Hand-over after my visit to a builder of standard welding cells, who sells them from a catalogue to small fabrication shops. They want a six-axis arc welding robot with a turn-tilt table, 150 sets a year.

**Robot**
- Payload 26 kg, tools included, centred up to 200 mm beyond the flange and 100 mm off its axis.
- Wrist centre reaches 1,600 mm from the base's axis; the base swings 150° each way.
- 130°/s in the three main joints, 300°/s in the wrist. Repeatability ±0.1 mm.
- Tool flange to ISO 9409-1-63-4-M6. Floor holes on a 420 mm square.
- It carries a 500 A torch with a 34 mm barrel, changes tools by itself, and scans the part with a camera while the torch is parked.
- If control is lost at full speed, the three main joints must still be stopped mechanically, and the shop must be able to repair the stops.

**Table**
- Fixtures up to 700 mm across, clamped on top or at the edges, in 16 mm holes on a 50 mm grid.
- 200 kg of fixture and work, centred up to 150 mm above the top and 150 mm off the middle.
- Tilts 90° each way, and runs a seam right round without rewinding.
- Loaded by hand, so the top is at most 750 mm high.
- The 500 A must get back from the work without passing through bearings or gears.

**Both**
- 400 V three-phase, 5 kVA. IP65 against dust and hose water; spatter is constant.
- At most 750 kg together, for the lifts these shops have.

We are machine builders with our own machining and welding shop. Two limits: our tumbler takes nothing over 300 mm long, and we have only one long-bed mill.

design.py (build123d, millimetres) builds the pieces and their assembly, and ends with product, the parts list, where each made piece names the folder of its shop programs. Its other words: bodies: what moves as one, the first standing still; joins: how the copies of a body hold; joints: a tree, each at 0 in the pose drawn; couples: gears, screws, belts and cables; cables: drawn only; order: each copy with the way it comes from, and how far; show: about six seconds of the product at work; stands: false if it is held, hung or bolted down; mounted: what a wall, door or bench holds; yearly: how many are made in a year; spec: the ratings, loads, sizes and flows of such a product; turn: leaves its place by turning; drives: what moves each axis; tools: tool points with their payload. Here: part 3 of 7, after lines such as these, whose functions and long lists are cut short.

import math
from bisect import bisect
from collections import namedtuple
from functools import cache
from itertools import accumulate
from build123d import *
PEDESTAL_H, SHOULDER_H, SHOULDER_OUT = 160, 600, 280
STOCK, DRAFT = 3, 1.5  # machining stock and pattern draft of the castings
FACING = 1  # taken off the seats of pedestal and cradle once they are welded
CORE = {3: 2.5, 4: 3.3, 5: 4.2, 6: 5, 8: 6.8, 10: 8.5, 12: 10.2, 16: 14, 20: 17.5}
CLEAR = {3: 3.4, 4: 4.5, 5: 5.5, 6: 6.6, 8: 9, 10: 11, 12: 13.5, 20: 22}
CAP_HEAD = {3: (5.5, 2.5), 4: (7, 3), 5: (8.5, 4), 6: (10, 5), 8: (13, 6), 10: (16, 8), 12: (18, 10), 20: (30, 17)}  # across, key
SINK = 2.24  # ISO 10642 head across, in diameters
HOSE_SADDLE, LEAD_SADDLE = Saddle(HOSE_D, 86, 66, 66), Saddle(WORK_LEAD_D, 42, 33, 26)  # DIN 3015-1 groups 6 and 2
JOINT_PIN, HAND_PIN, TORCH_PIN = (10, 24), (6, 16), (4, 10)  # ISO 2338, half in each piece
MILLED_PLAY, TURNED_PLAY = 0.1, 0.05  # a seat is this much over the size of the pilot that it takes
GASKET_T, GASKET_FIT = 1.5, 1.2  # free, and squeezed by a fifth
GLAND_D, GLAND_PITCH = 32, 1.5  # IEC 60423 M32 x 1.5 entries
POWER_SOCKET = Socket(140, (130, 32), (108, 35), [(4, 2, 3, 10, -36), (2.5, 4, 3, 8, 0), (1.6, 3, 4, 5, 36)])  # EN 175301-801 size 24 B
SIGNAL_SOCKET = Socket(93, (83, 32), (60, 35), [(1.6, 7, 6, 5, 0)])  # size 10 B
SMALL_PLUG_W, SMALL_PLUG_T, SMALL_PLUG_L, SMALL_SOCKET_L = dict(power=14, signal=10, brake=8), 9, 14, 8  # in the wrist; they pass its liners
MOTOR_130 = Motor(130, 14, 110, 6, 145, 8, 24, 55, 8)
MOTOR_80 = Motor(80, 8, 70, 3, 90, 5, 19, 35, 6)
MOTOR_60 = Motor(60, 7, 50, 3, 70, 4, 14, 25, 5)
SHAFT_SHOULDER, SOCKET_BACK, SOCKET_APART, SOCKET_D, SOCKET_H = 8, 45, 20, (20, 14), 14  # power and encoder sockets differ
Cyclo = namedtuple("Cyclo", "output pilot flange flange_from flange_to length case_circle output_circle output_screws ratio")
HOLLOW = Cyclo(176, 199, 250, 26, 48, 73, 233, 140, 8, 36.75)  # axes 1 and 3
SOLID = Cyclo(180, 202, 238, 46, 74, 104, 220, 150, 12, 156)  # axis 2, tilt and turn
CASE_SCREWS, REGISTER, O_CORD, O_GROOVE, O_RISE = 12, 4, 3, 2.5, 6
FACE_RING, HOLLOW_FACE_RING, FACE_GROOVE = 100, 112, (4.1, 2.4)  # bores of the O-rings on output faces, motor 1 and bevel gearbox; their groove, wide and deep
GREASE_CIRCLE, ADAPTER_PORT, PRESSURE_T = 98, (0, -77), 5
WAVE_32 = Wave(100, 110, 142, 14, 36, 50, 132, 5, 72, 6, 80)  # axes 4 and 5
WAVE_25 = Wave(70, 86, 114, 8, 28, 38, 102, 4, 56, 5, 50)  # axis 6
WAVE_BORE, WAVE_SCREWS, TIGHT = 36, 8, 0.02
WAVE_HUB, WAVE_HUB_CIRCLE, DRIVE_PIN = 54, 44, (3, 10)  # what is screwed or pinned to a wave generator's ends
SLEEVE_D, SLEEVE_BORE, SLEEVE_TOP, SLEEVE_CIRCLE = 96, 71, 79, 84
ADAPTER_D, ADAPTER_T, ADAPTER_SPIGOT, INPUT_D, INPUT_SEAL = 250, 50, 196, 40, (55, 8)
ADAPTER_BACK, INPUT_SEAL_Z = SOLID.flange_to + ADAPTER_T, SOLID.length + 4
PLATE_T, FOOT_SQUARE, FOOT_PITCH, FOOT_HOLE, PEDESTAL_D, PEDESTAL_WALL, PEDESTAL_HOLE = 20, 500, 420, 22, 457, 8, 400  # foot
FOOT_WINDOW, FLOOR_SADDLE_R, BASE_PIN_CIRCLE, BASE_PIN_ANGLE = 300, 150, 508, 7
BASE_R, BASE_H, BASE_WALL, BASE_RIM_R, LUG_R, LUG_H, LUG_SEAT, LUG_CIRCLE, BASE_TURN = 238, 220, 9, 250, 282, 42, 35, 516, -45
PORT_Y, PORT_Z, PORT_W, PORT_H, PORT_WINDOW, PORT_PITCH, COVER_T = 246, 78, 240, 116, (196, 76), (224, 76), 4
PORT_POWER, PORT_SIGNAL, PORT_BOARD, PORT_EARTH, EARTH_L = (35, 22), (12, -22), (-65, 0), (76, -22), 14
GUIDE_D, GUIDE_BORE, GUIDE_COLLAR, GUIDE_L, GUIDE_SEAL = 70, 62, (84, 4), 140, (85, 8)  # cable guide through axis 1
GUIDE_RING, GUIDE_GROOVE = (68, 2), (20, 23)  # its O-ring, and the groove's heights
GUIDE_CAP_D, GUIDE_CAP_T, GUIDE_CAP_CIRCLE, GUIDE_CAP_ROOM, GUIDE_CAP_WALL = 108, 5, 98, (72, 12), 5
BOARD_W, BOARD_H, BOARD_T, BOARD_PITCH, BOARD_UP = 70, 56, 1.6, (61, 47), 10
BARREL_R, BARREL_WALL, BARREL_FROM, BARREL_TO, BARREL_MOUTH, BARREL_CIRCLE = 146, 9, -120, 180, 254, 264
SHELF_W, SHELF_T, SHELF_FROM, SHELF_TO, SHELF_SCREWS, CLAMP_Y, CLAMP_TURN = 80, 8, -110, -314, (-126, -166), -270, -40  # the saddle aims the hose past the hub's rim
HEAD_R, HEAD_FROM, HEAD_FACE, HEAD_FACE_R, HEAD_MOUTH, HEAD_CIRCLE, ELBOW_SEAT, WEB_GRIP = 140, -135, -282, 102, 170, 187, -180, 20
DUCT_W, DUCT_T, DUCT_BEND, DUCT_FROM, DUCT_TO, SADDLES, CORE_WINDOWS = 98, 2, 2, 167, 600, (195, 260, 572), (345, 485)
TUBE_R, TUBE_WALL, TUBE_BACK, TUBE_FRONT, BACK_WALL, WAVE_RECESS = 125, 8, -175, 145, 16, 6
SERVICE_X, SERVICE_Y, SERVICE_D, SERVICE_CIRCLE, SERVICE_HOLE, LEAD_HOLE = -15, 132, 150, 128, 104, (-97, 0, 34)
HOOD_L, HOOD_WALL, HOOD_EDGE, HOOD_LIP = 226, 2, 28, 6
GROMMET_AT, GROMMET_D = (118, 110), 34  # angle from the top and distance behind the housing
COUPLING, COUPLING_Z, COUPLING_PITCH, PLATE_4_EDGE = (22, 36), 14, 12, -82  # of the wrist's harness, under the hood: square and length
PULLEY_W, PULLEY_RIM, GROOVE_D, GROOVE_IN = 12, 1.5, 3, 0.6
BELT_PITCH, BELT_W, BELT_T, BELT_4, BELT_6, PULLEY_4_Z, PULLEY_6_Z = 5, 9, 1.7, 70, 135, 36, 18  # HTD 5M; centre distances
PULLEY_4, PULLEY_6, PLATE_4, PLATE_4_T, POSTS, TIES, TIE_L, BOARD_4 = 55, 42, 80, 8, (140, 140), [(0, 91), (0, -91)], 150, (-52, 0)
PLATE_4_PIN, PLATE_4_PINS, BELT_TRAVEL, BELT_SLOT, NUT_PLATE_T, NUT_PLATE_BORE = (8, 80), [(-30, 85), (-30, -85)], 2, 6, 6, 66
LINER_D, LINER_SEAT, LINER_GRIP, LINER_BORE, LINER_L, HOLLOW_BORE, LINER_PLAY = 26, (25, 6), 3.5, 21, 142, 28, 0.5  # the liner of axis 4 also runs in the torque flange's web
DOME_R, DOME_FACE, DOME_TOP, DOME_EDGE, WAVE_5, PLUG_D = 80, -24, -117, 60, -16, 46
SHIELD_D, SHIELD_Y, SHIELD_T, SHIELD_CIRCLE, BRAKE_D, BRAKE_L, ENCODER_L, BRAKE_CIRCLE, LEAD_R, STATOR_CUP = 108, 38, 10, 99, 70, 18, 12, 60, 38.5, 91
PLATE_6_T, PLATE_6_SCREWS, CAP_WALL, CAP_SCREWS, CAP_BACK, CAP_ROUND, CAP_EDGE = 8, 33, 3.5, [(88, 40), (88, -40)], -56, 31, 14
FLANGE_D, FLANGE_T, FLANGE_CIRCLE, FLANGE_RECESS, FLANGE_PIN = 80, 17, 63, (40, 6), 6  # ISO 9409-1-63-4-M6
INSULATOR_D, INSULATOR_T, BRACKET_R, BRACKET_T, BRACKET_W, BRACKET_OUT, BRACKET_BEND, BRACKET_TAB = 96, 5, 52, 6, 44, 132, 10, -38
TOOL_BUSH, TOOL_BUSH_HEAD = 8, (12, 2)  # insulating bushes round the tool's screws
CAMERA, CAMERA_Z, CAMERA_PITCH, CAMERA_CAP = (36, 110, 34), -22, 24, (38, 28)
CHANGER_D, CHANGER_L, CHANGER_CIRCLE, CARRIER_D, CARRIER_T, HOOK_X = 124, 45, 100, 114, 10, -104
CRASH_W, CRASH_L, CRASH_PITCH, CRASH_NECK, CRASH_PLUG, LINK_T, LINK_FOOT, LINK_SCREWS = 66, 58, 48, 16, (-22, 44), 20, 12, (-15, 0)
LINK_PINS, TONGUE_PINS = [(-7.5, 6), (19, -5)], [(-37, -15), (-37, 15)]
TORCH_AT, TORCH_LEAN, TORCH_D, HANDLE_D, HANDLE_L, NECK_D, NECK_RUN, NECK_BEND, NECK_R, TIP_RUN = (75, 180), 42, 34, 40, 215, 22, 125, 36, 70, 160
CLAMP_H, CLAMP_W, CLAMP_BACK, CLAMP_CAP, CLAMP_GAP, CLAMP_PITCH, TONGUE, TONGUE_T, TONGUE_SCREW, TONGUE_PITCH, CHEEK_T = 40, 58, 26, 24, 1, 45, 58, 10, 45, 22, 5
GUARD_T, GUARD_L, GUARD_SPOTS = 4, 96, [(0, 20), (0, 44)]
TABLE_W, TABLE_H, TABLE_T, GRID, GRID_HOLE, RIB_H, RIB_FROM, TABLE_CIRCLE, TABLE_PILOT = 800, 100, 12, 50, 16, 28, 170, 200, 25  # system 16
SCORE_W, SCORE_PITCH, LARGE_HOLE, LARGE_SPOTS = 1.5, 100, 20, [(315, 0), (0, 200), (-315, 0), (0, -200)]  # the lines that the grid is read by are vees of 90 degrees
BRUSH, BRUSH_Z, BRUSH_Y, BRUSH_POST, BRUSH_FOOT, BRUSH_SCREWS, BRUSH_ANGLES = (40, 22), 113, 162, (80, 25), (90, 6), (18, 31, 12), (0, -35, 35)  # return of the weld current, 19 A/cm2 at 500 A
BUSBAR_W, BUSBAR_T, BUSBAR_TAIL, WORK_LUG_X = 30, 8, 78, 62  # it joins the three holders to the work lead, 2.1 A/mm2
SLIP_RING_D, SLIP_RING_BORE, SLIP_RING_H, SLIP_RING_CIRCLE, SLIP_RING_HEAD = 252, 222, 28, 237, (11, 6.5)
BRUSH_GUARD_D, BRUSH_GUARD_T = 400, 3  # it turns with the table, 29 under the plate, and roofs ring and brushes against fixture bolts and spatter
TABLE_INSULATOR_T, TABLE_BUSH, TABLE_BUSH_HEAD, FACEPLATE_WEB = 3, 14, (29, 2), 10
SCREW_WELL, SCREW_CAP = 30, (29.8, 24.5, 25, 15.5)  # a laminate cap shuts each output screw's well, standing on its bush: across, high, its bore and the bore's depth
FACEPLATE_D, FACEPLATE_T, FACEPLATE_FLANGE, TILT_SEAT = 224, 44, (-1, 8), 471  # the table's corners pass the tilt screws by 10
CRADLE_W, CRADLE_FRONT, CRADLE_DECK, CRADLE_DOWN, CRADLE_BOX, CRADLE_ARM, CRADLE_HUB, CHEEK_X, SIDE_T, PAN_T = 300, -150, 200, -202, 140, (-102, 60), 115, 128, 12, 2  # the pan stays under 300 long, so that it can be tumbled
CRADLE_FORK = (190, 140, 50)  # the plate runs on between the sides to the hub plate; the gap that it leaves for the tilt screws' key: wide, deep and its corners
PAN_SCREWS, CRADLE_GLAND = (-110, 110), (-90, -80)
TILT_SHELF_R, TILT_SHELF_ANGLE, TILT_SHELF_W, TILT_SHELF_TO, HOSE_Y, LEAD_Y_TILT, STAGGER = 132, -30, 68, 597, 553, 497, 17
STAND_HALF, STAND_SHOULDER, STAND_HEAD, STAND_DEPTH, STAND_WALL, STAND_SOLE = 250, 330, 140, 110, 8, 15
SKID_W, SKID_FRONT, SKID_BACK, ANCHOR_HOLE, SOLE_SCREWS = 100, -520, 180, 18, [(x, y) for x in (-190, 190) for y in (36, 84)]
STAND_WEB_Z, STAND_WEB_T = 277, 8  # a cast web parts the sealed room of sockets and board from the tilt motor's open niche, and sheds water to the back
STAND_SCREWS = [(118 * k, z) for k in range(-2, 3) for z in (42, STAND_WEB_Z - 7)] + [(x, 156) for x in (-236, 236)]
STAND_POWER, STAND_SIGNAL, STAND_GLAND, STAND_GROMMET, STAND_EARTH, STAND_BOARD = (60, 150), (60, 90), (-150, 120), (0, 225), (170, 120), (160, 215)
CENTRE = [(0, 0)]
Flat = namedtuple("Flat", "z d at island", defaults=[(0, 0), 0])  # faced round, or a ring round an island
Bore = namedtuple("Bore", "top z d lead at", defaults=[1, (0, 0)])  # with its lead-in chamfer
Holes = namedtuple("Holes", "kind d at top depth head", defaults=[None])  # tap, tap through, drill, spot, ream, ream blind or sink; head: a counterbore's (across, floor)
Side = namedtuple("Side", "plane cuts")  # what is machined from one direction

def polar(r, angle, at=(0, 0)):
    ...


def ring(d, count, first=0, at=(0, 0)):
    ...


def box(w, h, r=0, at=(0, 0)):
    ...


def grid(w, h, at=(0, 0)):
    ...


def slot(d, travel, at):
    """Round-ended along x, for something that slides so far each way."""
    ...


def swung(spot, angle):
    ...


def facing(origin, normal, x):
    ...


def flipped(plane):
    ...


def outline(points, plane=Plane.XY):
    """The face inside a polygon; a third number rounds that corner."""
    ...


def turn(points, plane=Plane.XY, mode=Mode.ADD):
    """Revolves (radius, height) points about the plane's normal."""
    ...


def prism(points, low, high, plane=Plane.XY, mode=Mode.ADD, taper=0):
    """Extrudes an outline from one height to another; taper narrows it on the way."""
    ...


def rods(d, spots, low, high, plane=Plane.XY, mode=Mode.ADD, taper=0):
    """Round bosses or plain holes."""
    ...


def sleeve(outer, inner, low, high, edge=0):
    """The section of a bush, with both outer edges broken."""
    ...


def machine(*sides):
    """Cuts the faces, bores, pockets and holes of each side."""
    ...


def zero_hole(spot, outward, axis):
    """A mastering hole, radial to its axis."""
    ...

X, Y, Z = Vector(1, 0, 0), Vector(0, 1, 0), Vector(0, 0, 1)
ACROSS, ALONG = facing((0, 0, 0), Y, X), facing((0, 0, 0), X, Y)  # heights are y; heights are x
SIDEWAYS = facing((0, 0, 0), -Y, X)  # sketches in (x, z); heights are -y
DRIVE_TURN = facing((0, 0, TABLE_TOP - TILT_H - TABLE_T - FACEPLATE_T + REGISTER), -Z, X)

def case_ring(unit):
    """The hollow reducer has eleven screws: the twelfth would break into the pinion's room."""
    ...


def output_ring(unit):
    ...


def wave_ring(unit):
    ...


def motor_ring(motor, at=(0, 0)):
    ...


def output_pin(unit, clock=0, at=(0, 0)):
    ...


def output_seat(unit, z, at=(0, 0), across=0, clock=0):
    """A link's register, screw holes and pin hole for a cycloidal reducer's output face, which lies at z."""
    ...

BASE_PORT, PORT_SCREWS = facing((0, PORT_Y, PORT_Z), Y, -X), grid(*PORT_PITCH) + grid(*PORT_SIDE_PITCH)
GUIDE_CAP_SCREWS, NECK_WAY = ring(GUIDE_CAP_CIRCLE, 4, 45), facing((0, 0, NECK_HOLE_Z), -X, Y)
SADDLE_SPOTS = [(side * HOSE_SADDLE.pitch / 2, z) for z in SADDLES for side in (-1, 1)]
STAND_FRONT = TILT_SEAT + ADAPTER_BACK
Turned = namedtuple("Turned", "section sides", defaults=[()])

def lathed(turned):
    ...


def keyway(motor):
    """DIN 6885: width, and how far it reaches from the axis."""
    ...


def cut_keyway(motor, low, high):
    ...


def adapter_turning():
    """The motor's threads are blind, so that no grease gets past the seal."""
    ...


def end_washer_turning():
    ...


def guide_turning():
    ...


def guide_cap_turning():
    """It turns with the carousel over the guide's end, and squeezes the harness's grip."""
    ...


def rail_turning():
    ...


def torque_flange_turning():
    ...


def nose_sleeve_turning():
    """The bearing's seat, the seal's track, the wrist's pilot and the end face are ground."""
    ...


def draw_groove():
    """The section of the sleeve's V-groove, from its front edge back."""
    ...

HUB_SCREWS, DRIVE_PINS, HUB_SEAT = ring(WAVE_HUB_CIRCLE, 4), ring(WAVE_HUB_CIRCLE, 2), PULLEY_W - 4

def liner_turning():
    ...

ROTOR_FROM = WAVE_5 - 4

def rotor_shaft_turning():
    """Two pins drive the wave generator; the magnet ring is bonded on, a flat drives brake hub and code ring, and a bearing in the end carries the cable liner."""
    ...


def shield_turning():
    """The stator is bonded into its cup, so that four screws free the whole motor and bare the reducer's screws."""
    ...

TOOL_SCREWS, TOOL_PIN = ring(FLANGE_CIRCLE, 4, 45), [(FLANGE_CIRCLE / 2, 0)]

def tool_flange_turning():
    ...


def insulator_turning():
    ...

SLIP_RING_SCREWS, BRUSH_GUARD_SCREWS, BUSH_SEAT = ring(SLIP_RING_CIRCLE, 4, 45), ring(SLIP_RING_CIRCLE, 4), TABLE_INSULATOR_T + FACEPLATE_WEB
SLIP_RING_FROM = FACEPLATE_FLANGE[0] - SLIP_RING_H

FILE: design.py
def faceplate_turning():
    """Its flange carries the slip ring below and the brush guard above."""
    r, seat, top, pilot, floor = FACEPLATE_D / 2, (SOLID.output + MILLED_PLAY) / 2 + TABLE_INSULATOR_T, FACEPLATE_T - REGISTER, TABLE_PILOT / 2 - 0.03, TABLE_INSULATOR_T
    rim, spigot, (low, high) = SLIP_RING_D / 2, (SLIP_RING_BORE - MILLED_PLAY) / 2, FACEPLATE_FLANGE
    return Turned([(seat + 1, -REGISTER), (spigot - 0.5, -REGISTER), (spigot, 0.5 - REGISTER), (spigot, low), (rim, low), (rim, high - 1), (rim - 1, high), (r, high), (r, top - 1), (r - 1, top),
                   (pilot, top), (pilot, top + 7), (pilot - 1, top + 8), (CORE[10] / 2, top + 8), (CORE[10] / 2, floor), (seat, floor), (seat, 1 - REGISTER)],
                  [Side(Plane.XY.offset(top), [Holes("drill", TABLE_BUSH + 0.5, output_ring(SOLID), 0, top - floor, (SCREW_WELL, BUSH_SEAT - top)), Holes("tap", 12, ring(TABLE_CIRCLE, 4), 0, 26),
                                               Holes("tap through", 10, CENTRE, 8, top + 8 - floor)]),
                   Side(Plane.XY.offset(high), [Holes("tap through", 6, SLIP_RING_SCREWS, 0, high - low), Holes("tap through", 5, BRUSH_GUARD_SCREWS, 0, high - low)])])


def slip_ring_turning():
    r, bore, low, high, (head, sunk) = SLIP_RING_D / 2, SLIP_RING_BORE / 2, SLIP_RING_FROM, FACEPLATE_FLANGE[0], SLIP_RING_HEAD
    return Turned([(bore + 0.5, low), (r - 1, low), (r, low + 1), (r, high - 0.5), (r - 0.5, high), (bore + 0.5, high), (bore, high - 0.5), (bore, low + 0.5)],
                  [Side(flipped(Plane.XY.offset(low)), [Holes("drill", CLEAR[6], SLIP_RING_SCREWS, 0, SLIP_RING_H, (head, -sunk))])])


def screw_cap_turning():
    across, high, *_ = SCREW_CAP
    return Turned([(0, 0), *sleeve(across, 0, 0, high, 0.5)[1:]])


def table_insulator_turning():
    r, seat, top = SOLID.output / 2 + TABLE_INSULATOR_T, (SOLID.output + MILLED_PLAY) / 2, TABLE_INSULATOR_T
    return Turned([(seat + 0.5, -REGISTER), (r, -REGISTER), (r, top - 0.5), (r - 0.5, top), (12, top), (12, 0), (seat, 0), (seat, 0.5 - REGISTER)],
                  [Side(Plane.XY.offset(top), [Holes("drill", CLEAR[12], output_ring(SOLID), 0, top)])])


def make_motor_adapter():
    return lathed(adapter_turning())


def make_end_washer():
    return lathed(end_washer_turning())


def make_cable_guide():
    with BuildPart() as piece:
        turn(guide_turning().section)
        turn(sleeve(GUIDE_D + 2, GUIDE_RING[0], *GUIDE_GROOVE), mode=Mode.SUBTRACT)
    return piece.part


def make_guide_cap():
    return lathed(guide_cap_turning())


def make_cable_rail():
    return lathed(rail_turning())


def make_torque_flange():
    return lathed(torque_flange_turning())


def make_nose_sleeve():
    turned = nose_sleeve_turning()
    with BuildPart() as piece:
        turn(turned.section)
        turn(draw_groove(), mode=Mode.SUBTRACT)
        machine(*turned.sides)
    return piece.part


def make_cable_liner():
    return lathed(liner_turning())


def make_rotor_shaft():
    return lathed(rotor_shaft_turning())


def make_end_shield():
    return lathed(shield_turning())


def make_tool_flange():
    return lathed(tool_flange_turning())


def make_insulator():
    return lathed(insulator_turning())


def make_faceplate():
    return lathed(faceplate_turning())


def make_slip_ring():
    return lathed(slip_ring_turning())


def make_screw_cap():
    *_, bore, deep = SCREW_CAP
    with BuildPart() as piece:
        turn(screw_cap_turning().section)
        turn([(0, 0), (bore / 2, 0), (bore / 2, deep), (0, deep + 0.18 * bore)], mode=Mode.SUBTRACT)
    return piece.part


def make_table_insulator():
    return lathed(table_insulator_turning())


# ---- Plates: an outline (corners, or a disc's diameter), cut holes (diameter, places), what is drilled or milled, and cut windows
Plate = namedtuple("Plate", "rim thick holes sides windows", defaults=[(), (), ()])


def plate_blank(plate):
    with BuildPart() as piece:
        prism(plate.rim, 0, plate.thick) if isinstance(plate.rim, list) else rods(plate.rim, CENTRE, 0, plate.thick)
        for d, spots in plate.holes:
            rods(d, spots, 0, plate.thick, mode=Mode.SUBTRACT)
        for window in plate.windows:
            prism(window, 0, plate.thick, mode=Mode.SUBTRACT)
    return piece.part


def plated(plate):
    with BuildPart() as piece:
        add(plate_blank(plate))
        machine(*plate.sides)
    return piece.part


def from_top(thick, *holes):
    """Holes (kind, size, places) through a plate."""
    return Side(Plane.XY.offset(thick), [Holes(kind, d, spots, 0, thick) for kind, d, spots in holes])


TORCH = facing((TORCH_AT[0], 0, TORCH_AT[1]), Z * polar(1, TORCH_LEAN)[0] - X * polar(1, TORCH_LEAN)[1], X * polar(1, TORCH_LEAN)[0] + Z * polar(1, TORCH_LEAN)[1])
CHANGER_Z = INSULATOR_T + BRACKET_T
CRASH_Z = CHANGER_Z + CHANGER_L + CARRIER_T
LINK_Z = CRASH_Z + CRASH_L + CRASH_NECK
TONGUE_SPOTS = [(-TONGUE_SCREW, side * TONGUE_PITCH / 2) for side in (-1, 1)]
OCTAGON = ring(TABLE_W / math.cos(math.pi / 8), 8, 22.5)
GRID_SPOTS = [(x, y) for x in range((GRID - TABLE_W) // 2, TABLE_W // 2, GRID) for y in range((GRID - TABLE_W) // 2, TABLE_W // 2, GRID) if abs(x) + abs(y) <= 10 * GRID]
BOARD_SPOTS = grid(*BOARD_PITCH)
HUB_FROM_Y = TILT_SEAT + REGISTER - PLATE_T
DECK_UP = DRIVE_TURN.origin.Z - ADAPTER_BACK - PLATE_T + FACING
TOP_FROM = PEDESTAL_H - PLATE_T + FACING
SHELF_SADDLE = ring(HOSE_SADDLE.pitch, 2, 90 + CLAMP_TURN, (0, CLAMP_Y))
FLOOR_SADDLE = ring(HOSE_SADDLE.pitch, 2, 90 + BASE_TURN, polar(FLOOR_SADDLE_R, BASE_TURN - 90))
CHANGER_PINS, CRASH_PINS = ring(CHANGER_CIRCLE, 2, 60), ring(CRASH_PITCH, 2)
COUPLING_SIDE, COUPLING_SCREWS = facing((PLATE_4_EDGE, 0, PLATE_4_T / 2), -X, Y), ring(COUPLING_PITCH, 2)


def socket_screws(power, signal):
    return grid(*POWER_SOCKET.pitch, power) + grid(*SIGNAL_SOCKET.pitch, signal)


def socket_windows(power, signal):
    return [box(*POWER_SOCKET.window, 3, power), box(*SIGNAL_SOCKET.window, 3, signal)]


def saddle_screws(saddle, at=(0, 0)):
    return ring(saddle.pitch, 2, 90, at)


def on_torch(x, z):
    """A point of the torch's plane in the tool's (x, z)."""
    p = TORCH.from_local_coords((x, 0, z))
    return p.X, p.Z


PEDESTAL_FOOT = Plate(box(FOOT_SQUARE, FOOT_SQUARE, 30), PLATE_T, [(FOOT_WINDOW, [polar((PEDESTAL_HOLE - FOOT_WINDOW) / 2, 90 + BASE_TURN)]), (FOOT_HOLE, grid(FOOT_PITCH, FOOT_PITCH))],
                      [from_top(PLATE_T, ("tap through", 6, FLOOR_SADDLE))])
PEDESTAL_RIM = [(*polar(r, a + b), edge) for a in range(0, 360, 90) for r, b, edge in ((BASE_RIM_R - 6, 17, 30), (BASE_RIM_R + 26, 45, 200), (BASE_RIM_R - 6, 73, 30), (LUG_R + 2, 83, 22), (LUG_R + 2, 97, 22))]
PORT_FLOOR = [(*swung((side * (PORT_W + 12) / 2, PORT_Y), BASE_TURN), 22) for side in (1, -1)]  # in its first quarter the top runs out under the base's connector pad, and shuts it from below
PEDESTAL_TOP = Plate(PORT_FLOOR + PEDESTAL_RIM[3:], PLATE_T,
                     [(PEDESTAL_HOLE, CENTRE)], [Side(Plane.XY.offset(PLATE_T - FACING), [Flat(0, 2 * LUG_R + 20, island=2 * (BASE_R - BASE_WALL - 5))]),
                                                 from_top(PLATE_T - FACING, ("tap through", 20, ring(LUG_CIRCLE, 4))),
                                                 Side(Plane.XY.offset(PLATE_T - FACING), [Holes("ream blind", JOINT_PIN[0], ring(BASE_PIN_CIRCLE, 2, BASE_PIN_ANGLE), 0, JOINT_PIN[1] / 2)])])
CONNECTOR_PLATE = Plate(box(PORT_W, PORT_H, 8), COVER_T, [(CLEAR[5], PORT_SCREWS)],
                        [from_top(COVER_T, ("tap through", 3, grid(*BOARD_PITCH[::-1], PORT_BOARD)), ("tap through", 4, [PORT_EARTH, *socket_screws(PORT_POWER, PORT_SIGNAL)]))], socket_windows(PORT_POWER, PORT_SIGNAL))
# Steel rings spread the 55 kN of each output screw to 120 MPa on the cast arm; friction then holds 7400 Nm at the shoulder and 4600 at the elbow
SHOULDER_RING, ELBOW_RING = (Plate(unit.output_circle + wide, PRESSURE_T, [(unit.output_circle - 30, CENTRE), (CLEAR[12], output_ring(unit))]) for unit, wide in ((SOLID, 30), (HOLLOW, 24)))
BARREL_COVER = Plate(2 * BARREL_R - 8, COVER_T, [(CLEAR[5], ring(BARREL_CIRCLE, 6))])
HUB_COVER = Plate(2 * HEAD_FACE_R, COVER_T, [], [from_top(COVER_T, ("sink", 5, ring(HEAD_CIRCLE, 6)))])
SERVICE_COVER = Plate(SERVICE_D, COVER_T, [(CLEAR[5], ring(SERVICE_CIRCLE, 6))])
HOSE_SHELF = Plate(box(SHELF_W, SHELF_FROM - SHELF_TO, 8, (0, (SHELF_FROM + SHELF_TO) / 2)), SHELF_T, [(CLEAR[8], [(0, y) for y in SHELF_SCREWS])],
                   [from_top(SHELF_T, ("tap through", 6, SHELF_SADDLE))])
BOARD_4_SPOTS = grid(*BOARD_PITCH[::-1], BOARD_4)
MOTOR_PLATE_4 = Plate([(PLATE_4_EDGE, -82, 12), (0, -108, 30), (82, -84, 14), (114, -38, 10), (114, 38, 10), (82, 84, 14), (0, 108, 30), (PLATE_4_EDGE, 82, 12)], PLATE_4_T, [],
                      [from_top(PLATE_4_T, ("drill", CLEAR[6], grid(*POSTS)), ("ream", PLATE_4_PIN[0], PLATE_4_PINS), ("tap through", 6, TIES), ("tap through", 3, BOARD_4_SPOTS)),
                       Side(Plane.XY.offset(PLATE_4_T), [Holes("ream", LINER_SEAT[0], CENTRE, 0, PLATE_4_T, (38, LINER_GRIP - PLATE_4_T))]), Side(COUPLING_SIDE, [Holes("tap", 4, COUPLING_SCREWS, 0, 12)])],
                      [slot(MOTOR_80.pilot + 0.6, BELT_TRAVEL, (BELT_4, 0)), *(slot(BELT_SLOT, BELT_TRAVEL, spot) for spot in motor_ring(MOTOR_80, (BELT_4, 0)))])
NUT_PLATE = Plate(box(MOTOR_80.square, MOTOR_80.square, 8), NUT_PLATE_T, [(NUT_PLATE_BORE, CENTRE)], [from_top(NUT_PLATE_T, ("tap through", 5, motor_ring(MOTOR_80)))])
MOTOR_PLATE_6 = Plate([(-32, -32, 4), (0, -41, 12), (32, -32, 4), (32, 32, 4), (0, 41, 12), (-32, 32, 4)], PLATE_6_T, [(MOTOR_60.pilot + 0.4, CENTRE)],
                      [from_top(PLATE_6_T, ("tap through", 4, motor_ring(MOTOR_60)), ("tap through", 5, [(0, side * PLATE_6_SCREWS) for side in (-1, 1)]))])
TOOL_CARRIER = Plate([(CARRIER_D / 2, -CARRIER_D / 2, CARRIER_D / 2), (CARRIER_D / 2, CARRIER_D / 2, CARRIER_D / 2), (-30, CARRIER_D / 2, 40), (-66, 16, 20), (HOOK_X, 16, 12), (HOOK_X, -16, 12), (-66, -16, 20), (-30, -CARRIER_D / 2, 40)], CARRIER_T,
                     [(12, [(HOOK_X + 16, 0)]), (30, CENTRE)], [from_top(CARRIER_T, ("drill", CLEAR[6], ring(CHANGER_CIRCLE, 4)), ("ream", TORCH_PIN[0], CHANGER_PINS + CRASH_PINS)), Side(flipped(Plane.XY), [Holes("sink", 5, grid(CRASH_PITCH, CRASH_PITCH), 0, CARRIER_T)])])
SPATTER_GUARD = Plate(box(CRASH_W, GUARD_L, 6, (0, GUARD_L / 2 + 8)), GUARD_T, [(CLEAR[5], GUARD_SPOTS)])
TORCH_LINK = Plate([(-24, LINK_Z, 2), (30, LINK_Z, 3), (*on_torch(2 - TONGUE, -CLAMP_H / 2), 8), (*on_torch(-CLAMP_BACK - 6, -CLAMP_H / 2), 4), (*on_torch(-CLAMP_BACK - 6, CLAMP_H / 2), 4), (*on_torch(-TONGUE, CLAMP_H / 2), 4), (9, LINK_Z + LINK_FOOT, 3), (-24, LINK_Z + LINK_FOOT, 2)], LINK_T, [],
                   [from_top(LINK_T, ("tap through", 5, [on_torch(*p) for p in TONGUE_SPOTS])), Side(facing((0, LINK_Z + LINK_FOOT, LINK_T / 2), Y, X), [Holes("drill", CLEAR[6], [(x, 0) for x in LINK_SCREWS], 0, LINK_FOOT)]),
                    *(Side(plane, [Holes("ream blind", TORCH_PIN[0], spots, 0, TORCH_PIN[1] / 2 + 0.5)]) for plane, spots in (
                        (Plane.XY.offset(LINK_T), [on_torch(*p) for p in TONGUE_PINS]), (facing((0, LINK_Z, LINK_T / 2), -Y, X), [(x, -y) for x, y in LINK_PINS])))])
LINK_CHEEK = Plate([(-TONGUE, -CLAMP_H / 2, 12), (-CLAMP_BACK - 7, -CLAMP_H / 2, 3), (-CLAMP_BACK - 7, CLAMP_H / 2, 3), (-TONGUE, CLAMP_H / 2, 12)], CHEEK_T, [], [from_top(CHEEK_T, ("sink", 5, TONGUE_SPOTS))])
TABLE_PLATE = Plate(OCTAGON, TABLE_T, [], [Side(Plane.XY.offset(TABLE_T), [Holes("drill", GRID_HOLE, GRID_SPOTS, 0, TABLE_T), Holes("sink", 12, ring(TABLE_CIRCLE, 4), 0, TABLE_T), Holes("ream", TABLE_PILOT, CENTRE, 0, TABLE_T),
                                                                         Holes("drill", LARGE_HOLE, LARGE_SPOTS, 0, TABLE_T)])])
SCORES = [(at, min(TABLE_W / 2, TABLE_W / 2 ** 0.5 - abs(at)) + 3) for at in range(SCORE_PITCH - TABLE_W // 2, TABLE_W // 2, SCORE_PITCH)]  # off the middle, half length
BRUSH_BOLTS, HOLDER_SCREWS, BAR_SCREWS = ([(-x, BRUSH_Y), (x, BRUSH_Y)] for x in BRUSH_SCREWS)
POST_BOLTS, HOLDER_SPOTS, BAR_SPOTS = ([swung(spot, angle) for angle in BRUSH_ANGLES for spot in spots] for spots in (BRUSH_BOLTS, HOLDER_SCREWS, BAR_SCREWS))
BUSBAR_FROM, WORK_LUG_AT = BRUSH_FOOT[0] - BUSBAR_T, swung((WORK_LUG_X, BRUSH_Y), min(BRUSH_ANGLES))


def busbar_edge(y):
    """One long edge, which runs under all three holders and on to the lug."""
    wide = max(BRUSH_ANGLES)
    mitre = y * math.tan(math.radians(wide / 2))
    return [(*swung((-BRUSH_POST[0] / 2, y), wide), 3), (-mitre, y, 20), (mitre, y, 20), (*swung((BUSBAR_TAIL, y), -wide), 3)]


BUSBAR = Plate(busbar_edge(BRUSH_Y - BUSBAR_W / 2) + busbar_edge(BRUSH_Y + BUSBAR_W / 2)[::-1], BUSBAR_T, [],
               [from_top(BUSBAR_T, ("tap through", 6, HOLDER_SPOTS), ("sink", 6, BAR_SPOTS), ("drill", CLEAR[10], [WORK_LUG_AT]))])
BRUSH_GUARD = Plate(BRUSH_GUARD_D, BRUSH_GUARD_T, [(FACEPLATE_D + 0.6, CENTRE), (CLEAR[5], BRUSH_GUARD_SCREWS)])
TURN_ZERO = (-2.5 * GRID, 3.5 * GRID)  # a bolt through this hole of the table enters the cradle at zero
CRADLE_HALF = [(CRADLE_W / 2, CRADLE_FRONT, 6), (CRADLE_W / 2, CRADLE_DECK, 6), (CHEEK_X, CRADLE_DECK, 6), (CHEEK_X, HUB_FROM_Y, 0), (CRADLE_FORK[0] / 2, HUB_FROM_Y, 0), (CRADLE_FORK[0] / 2, HUB_FROM_Y - CRADLE_FORK[1], CRADLE_FORK[2])]
CRADLE_PLATE = Plate(CRADLE_HALF + [(-x, y, r) for x, y, r in CRADLE_HALF[::-1]], PLATE_T, [(ADAPTER_SPIGOT - 2 * STOCK, CENTRE)],
                     [Side(Plane.XY.offset(PLATE_T), [Flat(-FACING, ADAPTER_D + 6), Bore(-FACING, -PLATE_T, ADAPTER_SPIGOT), Holes("tap through", 10, case_ring(SOLID), -FACING, PLATE_T - FACING),
                                                      Holes("drill", CLEAR[8], POST_BOLTS, 0, PLATE_T), Holes("ream blind", GRID_HOLE, [TURN_ZERO], 0, 14)])])
CRADLE_HUB_PLATE = Plate([(-CRADLE_W / 2, -CRADLE_HUB, 14), (CRADLE_W / 2, -CRADLE_HUB, 14), (CRADLE_W / 2, CRADLE_HUB, 44), (-CRADLE_W / 2, CRADLE_HUB, 44)], PLATE_T, [],
                         [Side(Plane.XY.offset(PLATE_T), [*output_seat(SOLID, -REGISTER, clock=-90), Holes("tap through", 10, CENTRE, -REGISTER, PLATE_T - REGISTER)]), zero_hole((0, CRADLE_HUB, PLATE_T / 2), Y, Z)])
CRADLE_SIDE = Plate([(CRADLE_FRONT, CRADLE_DOWN, 6), (CRADLE_BOX, CRADLE_DOWN, 6), (CRADLE_BOX, CRADLE_DOWN + 60), (CRADLE_DECK + 50, CRADLE_ARM[0], 80), (HUB_FROM_Y, CRADLE_ARM[0]), (HUB_FROM_Y, CRADLE_ARM[1]), (CRADLE_DECK + 70, CRADLE_ARM[1], 40),
                     (CRADLE_DECK + 12, DECK_UP, 10), (CRADLE_FRONT, DECK_UP)], SIDE_T, [],
                    [from_top(SIDE_T, ("tap through", GLAND_D, [CRADLE_GLAND])), Side(facing((0, CRADLE_DOWN, SIDE_T / 2), -Y, X), [Holes("tap", 5, [(y, 0) for y in PAN_SCREWS], 0, 11)]),
                     Side(facing((CRADLE_FRONT, DECK_UP - 30, SIDE_T / 2), -X, Y), [Holes("tap", 5, CENTRE, 0, 11)])])
SKID_X = STAND_HALF - SKID_W / 2
TILT_SHELF_FROM = HUB_FROM_Y + PLATE_T
TILT_SADDLES = {HOSE_SADDLE: (STAGGER, HOSE_Y), LEAD_SADDLE: (-STAGGER, LEAD_Y_TILT)}
SKID_SADDLES = {saddle: (SKID_X - x, y - STAND_FRONT) for saddle, (x, y) in TILT_SADDLES.items()}
TILT_SCREWS, SKID_SCREWS = ([spot for saddle, middle in saddles.items() for spot in saddle_screws(saddle, middle)] for saddles in (TILT_SADDLES, SKID_SADDLES))
CRADLE_SHELF = Plate([(-TILT_SHELF_W / 2, TILT_SHELF_FROM), (TILT_SHELF_W / 2, TILT_SHELF_FROM), (TILT_SHELF_W / 2, TILT_SHELF_TO, 4), (-TILT_SHELF_W / 2, TILT_SHELF_TO, 4)], SIDE_T, [], [from_top(SIDE_T, ("tap through", 6, TILT_SCREWS))])
STAND_FOOT = Plate([(-STAND_HALF, SKID_BACK, 20), (-STAND_HALF, SKID_FRONT, 20), (SKID_W - STAND_HALF, SKID_FRONT, 20), (SKID_W - STAND_HALF, 0, 40), (STAND_HALF - SKID_W, 0, 40), (STAND_HALF - SKID_W, SKID_FRONT, 20), (STAND_HALF, SKID_FRONT, 20),
                    (STAND_HALF, SKID_BACK, 20), (STAND_HALF - SKID_W, SKID_BACK, 20), (STAND_HALF - SKID_W, STAND_DEPTH + 8, 30), (SKID_W - STAND_HALF, STAND_DEPTH + 8, 30), (SKID_W - STAND_HALF, SKID_BACK, 20)], PLATE_T,
                   [(ANCHOR_HOLE, [(x, y) for x in (-SKID_X, SKID_X) for y in (SKID_FRONT + 32, SKID_BACK - 32)])], [Side(flipped(Plane.XY), [Holes("sink", 12, [(x, -y) for x, y in SOLE_SCREWS], 0, PLATE_T)]),
                                                                                                                    from_top(PLATE_T, ("tap through", 6, SKID_SCREWS))])
STAND_ROOM_FROM, STAND_ROOM_TO = PLATE_T + 2, STAND_WEB_Z + STAND_WEB_T / 2
STAND_ROOM, STAND_ROOM_Z = (2 * STAND_HALF - 4, STAND_ROOM_TO - STAND_ROOM_FROM), (STAND_ROOM_FROM + STAND_ROOM_TO) / 2
STAND_COVER = Plate(box(*STAND_ROOM, 6, (0, STAND_ROOM_Z)), COVER_T, [(CLEAR[5], STAND_SCREWS), (GROMMET_D, [STAND_GROMMET])],
                    [from_top(COVER_T, ("tap through", GLAND_D, [STAND_GLAND]), ("tap through", 3, grid(*BOARD_PITCH, STAND_BOARD)), ("tap through", 4, [STAND_EARTH, *socket_screws(STAND_POWER, STAND_SIGNAL)]))],
                    socket_windows(STAND_POWER, STAND_SIGNAL))
STAND_GASKET = Plate(STAND_COVER.rim, GASKET_T, [(CLEAR[5], STAND_SCREWS)], [], [box(STAND_ROOM[0] - 44, STAND_ROOM[1] - 52, 12, (0, STAND_ROOM_Z + 4))])
GUIDE_GASKET = Plate(GUIDE_CAP_D, GASKET_T, [(GUIDE_SEAL[0] + 2, CENTRE), (CLEAR[4], GUIDE_CAP_SCREWS)])

BARREL_GASKET, HUB_GASKET, SERVICE_GASKET = (Plate(cover.rim, GASKET_T, [(mouth, CENTRE), (CLEAR[5], ring(circle, 6))]) for cover, mouth, circle in (
    (BARREL_COVER, BARREL_MOUTH - 6, BARREL_CIRCLE), (HUB_COVER, HEAD_MOUTH + 2, HEAD_CIRCLE), (SERVICE_COVER, SERVICE_HOLE + 6, SERVICE_CIRCLE)))


def make_pedestal_foot():
    return plated(PEDESTAL_FOOT)


def make_pedestal_top():
    return plated(PEDESTAL_TOP)


def make_connector_plate():
    return plated(CONNECTOR_PLATE)


def make_shoulder_ring():
    return plated(SHOULDER_RING)


def make_elbow_ring():
    return plated(ELBOW_RING)


def make_barrel_cover():
    return plated(BARREL_COVER)


def make_hub_cover():
    return plated(HUB_COVER)


def make_service_cover():
    return plated(SERVICE_COVER)


def make_hose_shelf():
    return plated(HOSE_SHELF)


def make_motor_plate_4():
    return plated(MOTOR_PLATE_4)


def make_nut_plate():
    return plated(NUT_PLATE)


def make_motor_plate_6():
    return plated(MOTOR_PLATE_6)


def make_tool_carrier():
    return plated(TOOL_CARRIER)


def make_spatter_guard():
    return plated(SPATTER_GUARD)


def make_torch_link():
    return plated(TORCH_LINK)


def make_link_cheek():
    return plated(LINK_CHEEK)


def make_table_plate():
    with BuildPart() as piece:
        add(plated(TABLE_PLATE))
        for plane in (Plane.XZ, Plane.YZ):
            vees = [outline([(x, TABLE_T - SCORE_W / 2), (x + SCORE_W, TABLE_T + SCORE_W / 2), (x - SCORE_W, TABLE_T + SCORE_W / 2)], plane) for x, _ in SCORES]
            extrude(vees, TABLE_W, both=True, mode=Mode.SUBTRACT)
    return piece.part


def make_barrel_gasket():
    return plated(BARREL_GASKET)


def make_hub_gasket():
    return plated(HUB_GASKET)


def make_service_gasket():
    return plated(SERVICE_GASKET)


def make_stand_gasket():
    return plated(STAND_GASKET)


def make_guide_gasket():
    return plated(GUIDE_GASKET)


def make_connector_gasket():
    with BuildPart() as piece:
        add(plate_blank(Plate(CONNECTOR_PLATE.rim, GASKET_T, CONNECTOR_PLATE.holes)))
        prism(box(PORT_WINDOW[0] + 4, PORT_WINDOW[1] + 4, 14), 0, GASKET_T, mode=Mode.SUBTRACT)
    return piece.part


def make_cradle_plate():
    return plated(CRADLE_PLATE)


def make_cradle_hub_plate():
    return plated(CRADLE_HUB_PLATE)


def make_cradle_side():
    return plated(CRADLE_SIDE)


def make_cradle_shelf():
    return plated(CRADLE_SHELF)


def make_busbar():
    return plated(BUSBAR)


def make_brush_guard():
    return plated(BRUSH_GUARD)


def make_stand_foot():
    return plated(STAND_FOOT)


def make_stand_cover():
    return plated(STAND_COVER)


# ---- Sawn, folded, milled and spun pieces
SKIRT_HOLES = Side(SIDEWAYS, [Holes("drill", GRID_HOLE, [(GRID * (k - (count - 1) / 2), -z) for count, z in ((6, 25), (7, 50), (6, 75)) for k in range(count)], 0, TABLE_T)])
SKIRT_HALF = TABLE_W / 2 * math.tan(math.pi / 8)


def make_table_skirt():
    inside = SKIRT_HALF - TABLE_T * math.tan(math.pi / 8)
    with BuildPart() as piece:
        prism([(-SKIRT_HALF, 0), (SKIRT_HALF, 0), (inside, TABLE_T), (-inside, TABLE_T)], -TABLE_H, -TABLE_T)
        machine(SKIRT_HOLES)
    return piece.part


def make_table_rib():
    with BuildPart() as piece:
        prism([(RIB_FROM, -TABLE_T / 2), (TABLE_W / 2 - TABLE_T, -TABLE_T / 2), (TABLE_W / 2 - TABLE_T, TABLE_T / 2), (RIB_FROM, TABLE_T / 2)], -TABLE_T - RIB_H, -TABLE_T)
    return piece.part


POST_FROM = DECK_UP + PLATE_T
POST_HOLES = [Side(facing((0, 0, POST_FROM), -Z, -X), [Holes("tap", 8, BRUSH_BOLTS, 0, 23)]), Side(Plane.XY.offset(BUSBAR_FROM), [Holes("tap", 6, BAR_SCREWS, 0, 20)])]


def make_brush_post():
    """It keeps the weld current off the cradle and its bearings."""
    with BuildPart() as piece:
        prism(box(*BRUSH_POST, 0, (0, BRUSH_Y)), POST_FROM, BUSBAR_FROM)
        machine(*POST_HOLES)
    return piece.part


def make_pedestal_wall():
    with BuildPart() as piece:
        turn(sleeve(PEDESTAL_D, PEDESTAL_D - 2 * PEDESTAL_WALL, PLATE_T, TOP_FROM))
    return piece.part


def channel(left, right, legs, t, r):
    """The section of a U, its floor's underside on 0."""
    return [(left, legs[0]), (left, 0, r + t), (right, 0, r + t), (right, legs[1]), (right - t, legs[1]), (right - t, t, r), (left + t, t, r), (left + t, legs[0])]


DUCT_DEEP = HOSE_SADDLE.high + DUCT_T


def make_cable_duct():
    with BuildPart() as piece:
        prism(channel(-DUCT_W / 2, DUCT_W / 2, (DUCT_DEEP - 0.5, DUCT_DEEP - 0.5), DUCT_T, DUCT_BEND), DUCT_FROM + 1, DUCT_TO)
        rods(CLEAR[6], SADDLE_SPOTS, 0, -DUCT_T, SIDEWAYS, Mode.SUBTRACT)
    return piece.part


PAN_W, PAN_LEGS = 2 * (CHEEK_X + SIDE_T), (DECK_UP - CRADLE_DOWN, 56)
PAN_X = [side * (CHEEK_X + SIDE_T / 2) for side in (-1, 1)]


def make_cradle_pan():
    with BuildPart() as piece:
        prism(channel(CRADLE_FRONT - PAN_T, CRADLE_BOX + PAN_T + 1, PAN_LEGS, PAN_T, PAN_T), -PAN_W / 2 - 4, PAN_W / 2 + 4, ALONG)
        rods(CLEAR[5] + 0.5, [(x, y) for x in PAN_X for y in PAN_SCREWS], 0, PAN_T, mode=Mode.SUBTRACT)
        rods(CLEAR[5] + 0.5, [(x, PAN_LEGS[0] + PAN_T - 30) for x in PAN_X], -CRADLE_FRONT, PAN_T - CRADLE_FRONT, SIDEWAYS, Mode.SUBTRACT)
    return piece.part


CAMERA_SPOTS = [(side * CAMERA_PITCH / 2, CAMERA_Z) for side in (-1, 1)]
BRACKET_HOLES = [Side(Plane.XY.offset(CHANGER_Z), [Holes("drill", FLANGE_PIN + 0.2, TOOL_PIN, 0, BRACKET_T)]), Side(ALONG.offset(BRACKET_OUT), [Holes("drill", CLEAR[5], CAMERA_SPOTS, 0, BRACKET_T)])]


def bracket_flat(end):
    return [(-BRACKET_R, -BRACKET_R, BRACKET_R), (26, -BRACKET_R, 40), (66, -BRACKET_W / 2, 30), (end, -BRACKET_W / 2), (end, BRACKET_W / 2), (66, BRACKET_W / 2, 30), (26, BRACKET_R, 40), (-BRACKET_R, BRACKET_R, BRACKET_R)]


def make_sensor_bracket():
    start, inside = BRACKET_OUT - BRACKET_T - BRACKET_BEND, BRACKET_OUT - BRACKET_T
    with BuildPart() as piece:
        prism(bracket_flat(start), INSULATOR_T, CHANGER_Z)
        prism([(start, INSULATOR_T), (inside, INSULATOR_T, BRACKET_BEND), (inside, BRACKET_TAB), (BRACKET_OUT, BRACKET_TAB), (BRACKET_OUT, CHANGER_Z, BRACKET_BEND + BRACKET_T), (start, CHANGER_Z)], -BRACKET_W / 2, BRACKET_W / 2, SIDEWAYS)
        rods(FLANGE_RECESS[0] + 0.3, CENTRE, 0, CHANGER_Z, mode=Mode.SUBTRACT)
        rods(TOOL_BUSH + 0.4, TOOL_SCREWS, 0, CHANGER_Z, mode=Mode.SUBTRACT)
        machine(*BRACKET_HOLES)
    return piece.part


CLAMP_SPOTS = [(side * CLAMP_PITCH / 2, 0) for side in (-1, 1)]
CLAMP_HOLES = [Side(ALONG.offset(-CLAMP_GAP / 2), [Holes("tap", 6, CLAMP_SPOTS, 0, 16)]), Side(ALONG.offset(-TORCH_D / 2), [Holes("ream", TORCH_PIN[0], CENTRE, 0.5, CLAMP_BACK + 0.5 - TORCH_D / 2)]),
               Side(ACROSS.offset(LINK_T / 2 + TONGUE_T), [Holes("drill", CLEAR[5], TONGUE_SPOTS, 0, TONGUE_T), Holes("ream", TORCH_PIN[0], TONGUE_PINS, 0, TONGUE_T)])]
CAP_HOLES = [Side(ALONG.offset(CLAMP_CAP), [Holes("drill", CLEAR[6], CLAMP_SPOTS, 0, CLAMP_CAP)]), Side(SIDEWAYS.offset(CLAMP_W / 2), [Holes("tap", 4, [(CLAMP_CAP - 6, 7.5)], 0, 6)])]


def jaw(points, holes):
    with BuildPart() as piece:
        prism(points, -CLAMP_H / 2, CLAMP_H / 2)
        rods(TORCH_D, CENTRE, -CLAMP_H, CLAMP_H, mode=Mode.SUBTRACT)
        machine(*holes)
    return piece.part


def make_torch_clamp():
    half, near, far = CLAMP_W / 2, LINK_T / 2, LINK_T / 2 + TONGUE_T
    return jaw([(-CLAMP_GAP / 2, -half), (-CLAMP_GAP / 2, half), (-CLAMP_BACK, half, 2), (-CLAMP_BACK, far, 5.5), (-TONGUE, far, 1), (-TONGUE, near, 1), (-CLAMP_BACK, near, 5.5), (-CLAMP_BACK, -half, 4)], CLAMP_HOLES)


def make_clamp_cap():
    return jaw([(CLAMP_GAP / 2, -CLAMP_W / 2), (CLAMP_CAP, -CLAMP_W / 2, 1.5), (CLAMP_CAP, CLAMP_W / 2, 1.5), (CLAMP_GAP / 2, CLAMP_W / 2)], CAP_HOLES)


HOOD_END = HOOD_L - HOOD_LIP
GROMMET = facing((*polar(TUBE_R, 180 - GROMMET_AT[0]), GROMMET_AT[1]), (*polar(1, 180 - GROMMET_AT[0]), 0), Z)
HOOD_HOLES = [Side(Plane.XY.offset(HOOD_END), [Holes("drill", CLEAR[6] + 0.4, TIES, 0, HOOD_WALL + 1)]), Side(GROMMET, [Holes("drill", GROMMET_D, CENTRE, 0, 6)])]


def make_motor_hood():
    inner = TUBE_R - HOOD_WALL
    with BuildPart() as piece:
        turn([(inner, 0.5 - HOOD_LIP), (TUBE_R, 0.5 - HOOD_LIP), (TUBE_R, HOOD_END, HOOD_EDGE), (0, HOOD_END), (0, HOOD_END - HOOD_WALL), (inner, HOOD_END - HOOD_WALL, HOOD_EDGE - HOOD_WALL)])
        machine(*HOOD_HOLES)
    return piece.part


def make_brake_board():
    return plated(Plate(box(BOARD_W, BOARD_H, 2), BOARD_T, [(3.2, BOARD_SPOTS)]))


# ---- Bought parts, to their catalogue sizes
@cache
def screw(size):
    """'M6x20' is a socket cap screw, 'M6x20 sunk' countersunk, 'M6x20 button' a button head."""
    d, length = (int(v) for v in size.split()[0][1:].split("x"))
    kind, tip = size.partition(" ")[2], [(0, -length), (0.4 * d, -length), (d / 2, 0.1 * d - length)]
    key = CAP_HEAD[d][1] if not kind else {3: 2, 4: 2.5, 5: 3, 6: 4, 8: 5, 12: 8}[d]
    if kind == "sunk":
        top, head = 0, [(d / 2, -(SINK - 1) * d / 2), (SINK * d / 2, 0)]
    elif kind == "button":
        top, r = 0.55 * d, {3: 5.7, 4: 7.6, 5: 9.5, 6: 10.5}[d] / 2
        head = [(d / 2, 0), (r, 0), (r, 0.15 * top), (0.82 * r, 0.62 * top), (0.45 * r, top)]
    else:
        top, r = d, CAP_HEAD[d][0] / 2
        head = [(d / 2, 0), (r, 0), (r, 0.9 * d), (r - 0.1 * d, d)]
    with BuildPart() as piece:
        turn([*tip, *head, (0, top)])
        prism(ring(key / math.cos(math.pi / 6), 6), top, top - (0.4 if kind else 0.55) * d, mode=Mode.SUBTRACT)
    return piece.part


def revolved(points):
    with BuildPart() as piece:
        turn(points)
    return piece.part


Taps = namedtuple("Taps", "d at depth plane")  # threaded holes of a bought part, from the plane inward
UNDER = flipped(Plane.XY)
SHAFT_TAP = Taps(8, CENTRE, 24, UNDER.offset(MOTOR_130.reach))
SLEEVE_TAPS = Taps(5, ring(SLEEVE_CIRCLE, 6), 13, Plane.XY.offset(SLEEVE_TOP))


def output_taps(unit):
    return Taps(12, output_ring(unit), 24, UNDER) if isinstance(unit, Cyclo) else Taps(unit.output_screw, output_ring(unit), 14, UNDER)


def spacer_tap(d, length):
    return Taps(d, CENTRE, 2.5 * d, Plane.XY.offset(length))


def blind(*sets):
    for taps in sets:
        rods(taps.d, taps.at, -taps.depth, 0, taps.plane, Mode.SUBTRACT)


def notched(square, circle, room):
    """A square housing with its corners cut away for the flange screws."""
    half, cut = square / 2, circle / 8 ** 0.5 - room
    corner = [(half, cut, 2), (cut, cut, room - 1), (cut, half, 2)]
    return [(x * c - y * s, x * s + y * c, r) for c, s in ((1, 0), (0, 1), (-1, 0), (0, -1)) for x, y, r in corner]


def sockets(motor, length):
    """Planes of the power and the encoder socket."""
    return [facing((motor.square / 2, side * SOCKET_APART, length - SOCKET_BACK), X, Z) for side in (-1, 1)]


HAND_SOCKETS = {kind: facing((10, MOTOR_60.square / 2 + 5, z), -X, Y) for kind, z in (("power", 58), ("signal", 86))}
STATOR_SOCKET = facing((-BRAKE_D / 2 - 7, 0, SMALL_SOCKET_L), Z, -X)
BRAKE_SOCKET = facing((0, -BRAKE_D / 2 - 5, SMALL_SOCKET_L), Z, -Y)
ENCODER_SOCKET = facing((BRAKE_D / 2 + 5, 0, ENCODER_L / 2), -Y, X)


def tongue(kind):
    """The keyed nose of a small socket: one corner is rounded."""
    first, *rest = box(SMALL_PLUG_T - 4, SMALL_PLUG_W[kind] - 3)
    return [(*first[:2], 2), *rest]


def small_socket(kind, plane):
    prism(box(SMALL_PLUG_T + 2, SMALL_PLUG_W[kind], 0, (-1, 0)), -SMALL_SOCKET_L, 0, plane)
    prism(tongue(kind), 0, 6, plane)


def make_small_plug(kind):
    with BuildPart() as piece:
        prism(box(SMALL_PLUG_T, SMALL_PLUG_W[kind], 1.5), 0, SMALL_PLUG_L)
        prism(tongue(kind), 0, 6, mode=Mode.SUBTRACT)
    return piece.part


def make_stator_socket():
    with BuildPart() as piece:
        small_socket("power", STATOR_SOCKET)
        rods(7.06, [(-LEAD_R, 0)], -SHIELD_T, 0)
    return piece.part


def make_harness_coupling():
    square, length = COUPLING
    low, middle = PLATE_4_T + COUPLING_Z, (LEAD_HOLE[0], 0)
    with BuildPart() as piece:
        prism(box(square, square, 2, middle), low, low + length / 2)
        prism(box(square - 2, square - 2, 2, middle), low + length / 2, low + length)
        prism(box(4, square, 0, (PLATE_4_EDGE - 2, 0)), 0, low + length / 2)
        rods(CLEAR[4], COUPLING_SCREWS, 0, 4, COUPLING_SIDE, Mode.SUBTRACT)
    return piece.part


def make_servo_housing(motor, length):
    core, cap = motor.square * 0.27, length - motor.square * 0.2
    with BuildPart() as piece:
        prism(box(motor.square, motor.square, motor.square / 10), 0, motor.plate)
        prism(notched(motor.square, motor.circle, motor.screw + 1.5), motor.plate, cap)
        turn([(0, cap), (motor.square * 0.45, cap), (motor.square * 0.44, length, 4), (0, length)])
        rods(motor.pilot - 0.03, CENTRE, -motor.rise, 0)
        rods(CLEAR[motor.screw], motor_ring(motor), 0, motor.plate, mode=Mode.SUBTRACT)
        if motor is MOTOR_60:
            for kind, plane in HAND_SOCKETS.items():
                small_socket(kind, plane)
        else:
            for d, plane in zip(SOCKET_D, sockets(motor, length)):
                rods(d, CENTRE, -1, SOCKET_H, plane)
        neck = motor.shaft / 2 + 3.05
        turn([(0, -motor.rise), (neck, -motor.rise), (neck, 2 * motor.plate - 0.1), (core + 0.5, 2 * motor.plate - 0.1), (core + 0.5, 0.6 * length + 0.1), (neck, 0.6 * length + 0.1), (neck, cap + 0.1), (0, cap + 0.1)], mode=Mode.SUBTRACT)
    return piece.part


def keyed_shaft(motor, shoulder):
    rods(motor.shaft, CENTRE, -motor.reach, shoulder)
    width, reach = keyway(motor)
    prism(box(motor.reach - 14, width - 0.02, width / 2 - 0.02, (-motor.reach / 2 - 4, 0)), 0, reach - 0.3, facing((0, 0, 0), X, Z))
    if motor is MOTOR_130:
        blind(SHAFT_TAP)


def make_servo_rotor(motor, length):
    core, cap, neck, shoulder = motor.square * 0.27, length - motor.square * 0.2, motor.shaft / 2 + 3, -min(SHAFT_SHOULDER, motor.rise + 2)
    with BuildPart() as piece:
        turn([(0, shoulder), (neck, shoulder), (neck, 2 * motor.plate), (core, 2 * motor.plate), (core, 0.6 * length), (neck, 0.6 * length), (neck, cap), (0, cap)])
        keyed_shaft(motor, shoulder)
    return piece.part


def make_cyclo_case(unit):
    r, pilot, bore, groove = unit.flange / 2, unit.pilot / 2 - 0.01, unit.output / 2 + 0.05, unit.flange_to + O_RISE
    with BuildPart() as piece:
        turn([(bore, 9), (pilot, 9), (pilot, unit.flange_from), (r, unit.flange_from), (r, unit.flange_to), (pilot, unit.flange_to), (pilot, groove - 2.1), (unit.pilot / 2 - O_GROOVE, groove - 2.1), (unit.pilot / 2 - O_GROOVE, groove + 2.1), (pilot, groove + 2.1),
              (pilot, unit.length - 1), (pilot - 1, unit.length), (bore, unit.length), (bore, unit.flange_to), (bore - 8, unit.flange_to), (bore - 8, unit.flange_from), (bore, unit.flange_from)])
        rods(CLEAR[10], ring(unit.case_circle, CASE_SCREWS), unit.flange_from, unit.flange_to, mode=Mode.SUBTRACT)
    return piece.part


def face_groove(bore):
    wide, deep = FACE_GROOVE
    turn(sleeve(bore + O_CORD + wide, bore + O_CORD - wide, 0, deep), mode=Mode.SUBTRACT)

def make_cyclo_output(unit):
    r = unit.output / 2 - 0.01
    inside = [(SLEEVE_D / 2 + 0.05, unit.length), (SLEEVE_D / 2 + 0.05, 64.05), (54.05, 64.05), (54.05, 50), (SLEEVE_BORE / 2, 50), (SLEEVE_BORE / 2, 0)] if unit is HOLLOW else [
        (r - 6, unit.length), (r - 6, unit.length - 5), (INPUT_D / 2 + 0.05, unit.length - 5), (INPUT_D / 2 + 0.05, 24), (12, 24), (12, 0)]
    with BuildPart() as piece:
        turn([(r - 0.5, 0), (r, 0.5), (r, unit.flange_from - 0.05), (r - 8, unit.flange_from - 0.05), (r - 8, unit.flange_to + 0.05), (r, unit.flange_to + 0.05), (r, unit.length), *inside])
        blind(output_taps(unit))
        rods(JOINT_PIN[0], output_pin(unit), 0, JOINT_PIN[1] / 2, mode=Mode.SUBTRACT)
        face_groove(HOLLOW_FACE_RING if unit is HOLLOW else FACE_RING)
        if unit is HOLLOW:  # the grease's ways along the cranks
            rods(8, ring(GREASE_CIRCLE, 3), 0, 50, mode=Mode.SUBTRACT)
    return piece.part


def make_centre_sleeve():
    with BuildPart() as piece:
        turn([(SLEEVE_BORE / 2, 50.05), (54, 50.05), (54, 64), (SLEEVE_D / 2 - 0.01, 64), (SLEEVE_D / 2 - 0.01, SLEEVE_TOP), (SLEEVE_BORE / 2, SLEEVE_TOP)])
        blind(SLEEVE_TAPS)
    return piece.part


INPUT_SEAT = ADAPTER_BACK - MOTOR_130.reach - 13


def make_input_gear():
    top, floor = ADAPTER_BACK - SHAFT_SHOULDER, ADAPTER_BACK - MOTOR_130.reach - 1
    with BuildPart() as piece:
        turn([(8, 24.1), (INPUT_D / 2, 24.1), (INPUT_D / 2, top), (MOTOR_130.shaft / 2, top), (MOTOR_130.shaft / 2, floor), (CLEAR[8] / 2, floor), (CLEAR[8] / 2, INPUT_SEAT), (8, INPUT_SEAT)])
        cut_keyway(MOTOR_130, floor, top)
    return piece.part


def make_wave_case(unit):
    r, bore, hole = unit.flange / 2 - 0.01, unit.output / 2 - 3.95, (28.05 if unit is WAVE_32 else 15.05)
    with BuildPart() as piece:
        turn([(bore, unit.flange_from), (r - 0.5, unit.flange_from), (r, unit.flange_from + 0.5), (r, unit.flange_to), (unit.body / 2 - 0.01, unit.flange_to), (unit.body / 2 - 0.01, unit.length), (hole, unit.length), (hole, unit.flange_to + 6.05), (hole + 5, unit.flange_to + 6.05), (hole + 5, unit.flange_to), (bore, unit.flange_to),
              (bore, unit.flange_to - 6), (bore + 3, unit.flange_to - 6), (bore + 3, unit.flange_from + 4), (bore, unit.flange_from + 4)])
        rods(CLEAR[unit.case_screw], wave_ring(unit), unit.flange_from, unit.flange_to, mode=Mode.SUBTRACT)
    return piece.part


def make_wave_output(unit):
    r, hole = unit.output / 2 - 0.01, (28.05 if unit is WAVE_32 else 15.05)
    inside = [(hole, unit.flange_to - 0.1), (hole, 0)] if unit is WAVE_32 else [(hole, unit.flange_to - 0.1), (hole, 12), (0, 12), (0, 0)]
    with BuildPart() as piece:
        turn([(r - 0.5, 0), (r, 0.5), (r, unit.flange_from - 0.1), (r - 4, unit.flange_from - 0.1), (r - 4, unit.flange_from + 4.05), (r - 1, unit.flange_from + 4.05), (r - 1, unit.flange_to - 6.05), (r - 4, unit.flange_to - 6.05), (r - 4, unit.flange_to - 0.1), *inside])
        blind(output_taps(unit))
    return piece.part


HUB_TAPS = Taps(3, HUB_SCREWS, 9, Plane.XY.offset(WAVE_32.length))


def make_wave_generator_32():
    with BuildPart() as piece:
        turn(sleeve(56, WAVE_BORE, WAVE_5 - ROTOR_FROM, WAVE_32.length))
        turn(sleeve(65, WAVE_BORE, WAVE_32.flange_to, WAVE_32.flange_to + 6))  # its own bearing
        rods(DRIVE_PIN[0] + 0.1, DRIVE_PINS, 0, DRIVE_PIN[1], mode=Mode.SUBTRACT)
        blind(HUB_TAPS)
    return piece.part


def make_wave_generator_25():
    end = PULLEY_6 + PULLEY_W + 2
    with BuildPart() as piece:
        turn([(0, 12.1), (15, 12.1), (15, WAVE_25.length), (9, WAVE_25.length), (9, PULLEY_6 - PULLEY_RIM), (MOTOR_60.shaft / 2, PULLEY_6 - PULLEY_RIM), (MOTOR_60.shaft / 2, end), (0, end)])
        rods(39, CENTRE, WAVE_25.flange_to, WAVE_25.flange_to + 6)  # its own bearing
        prism(box(11, MOTOR_60.key - 0.02, 2.4, (PULLEY_6 + PULLEY_W / 2, 0)), 0, keyway(MOTOR_60)[1] - 0.3, facing((0, 0, 0), X, Z))
    return piece.part
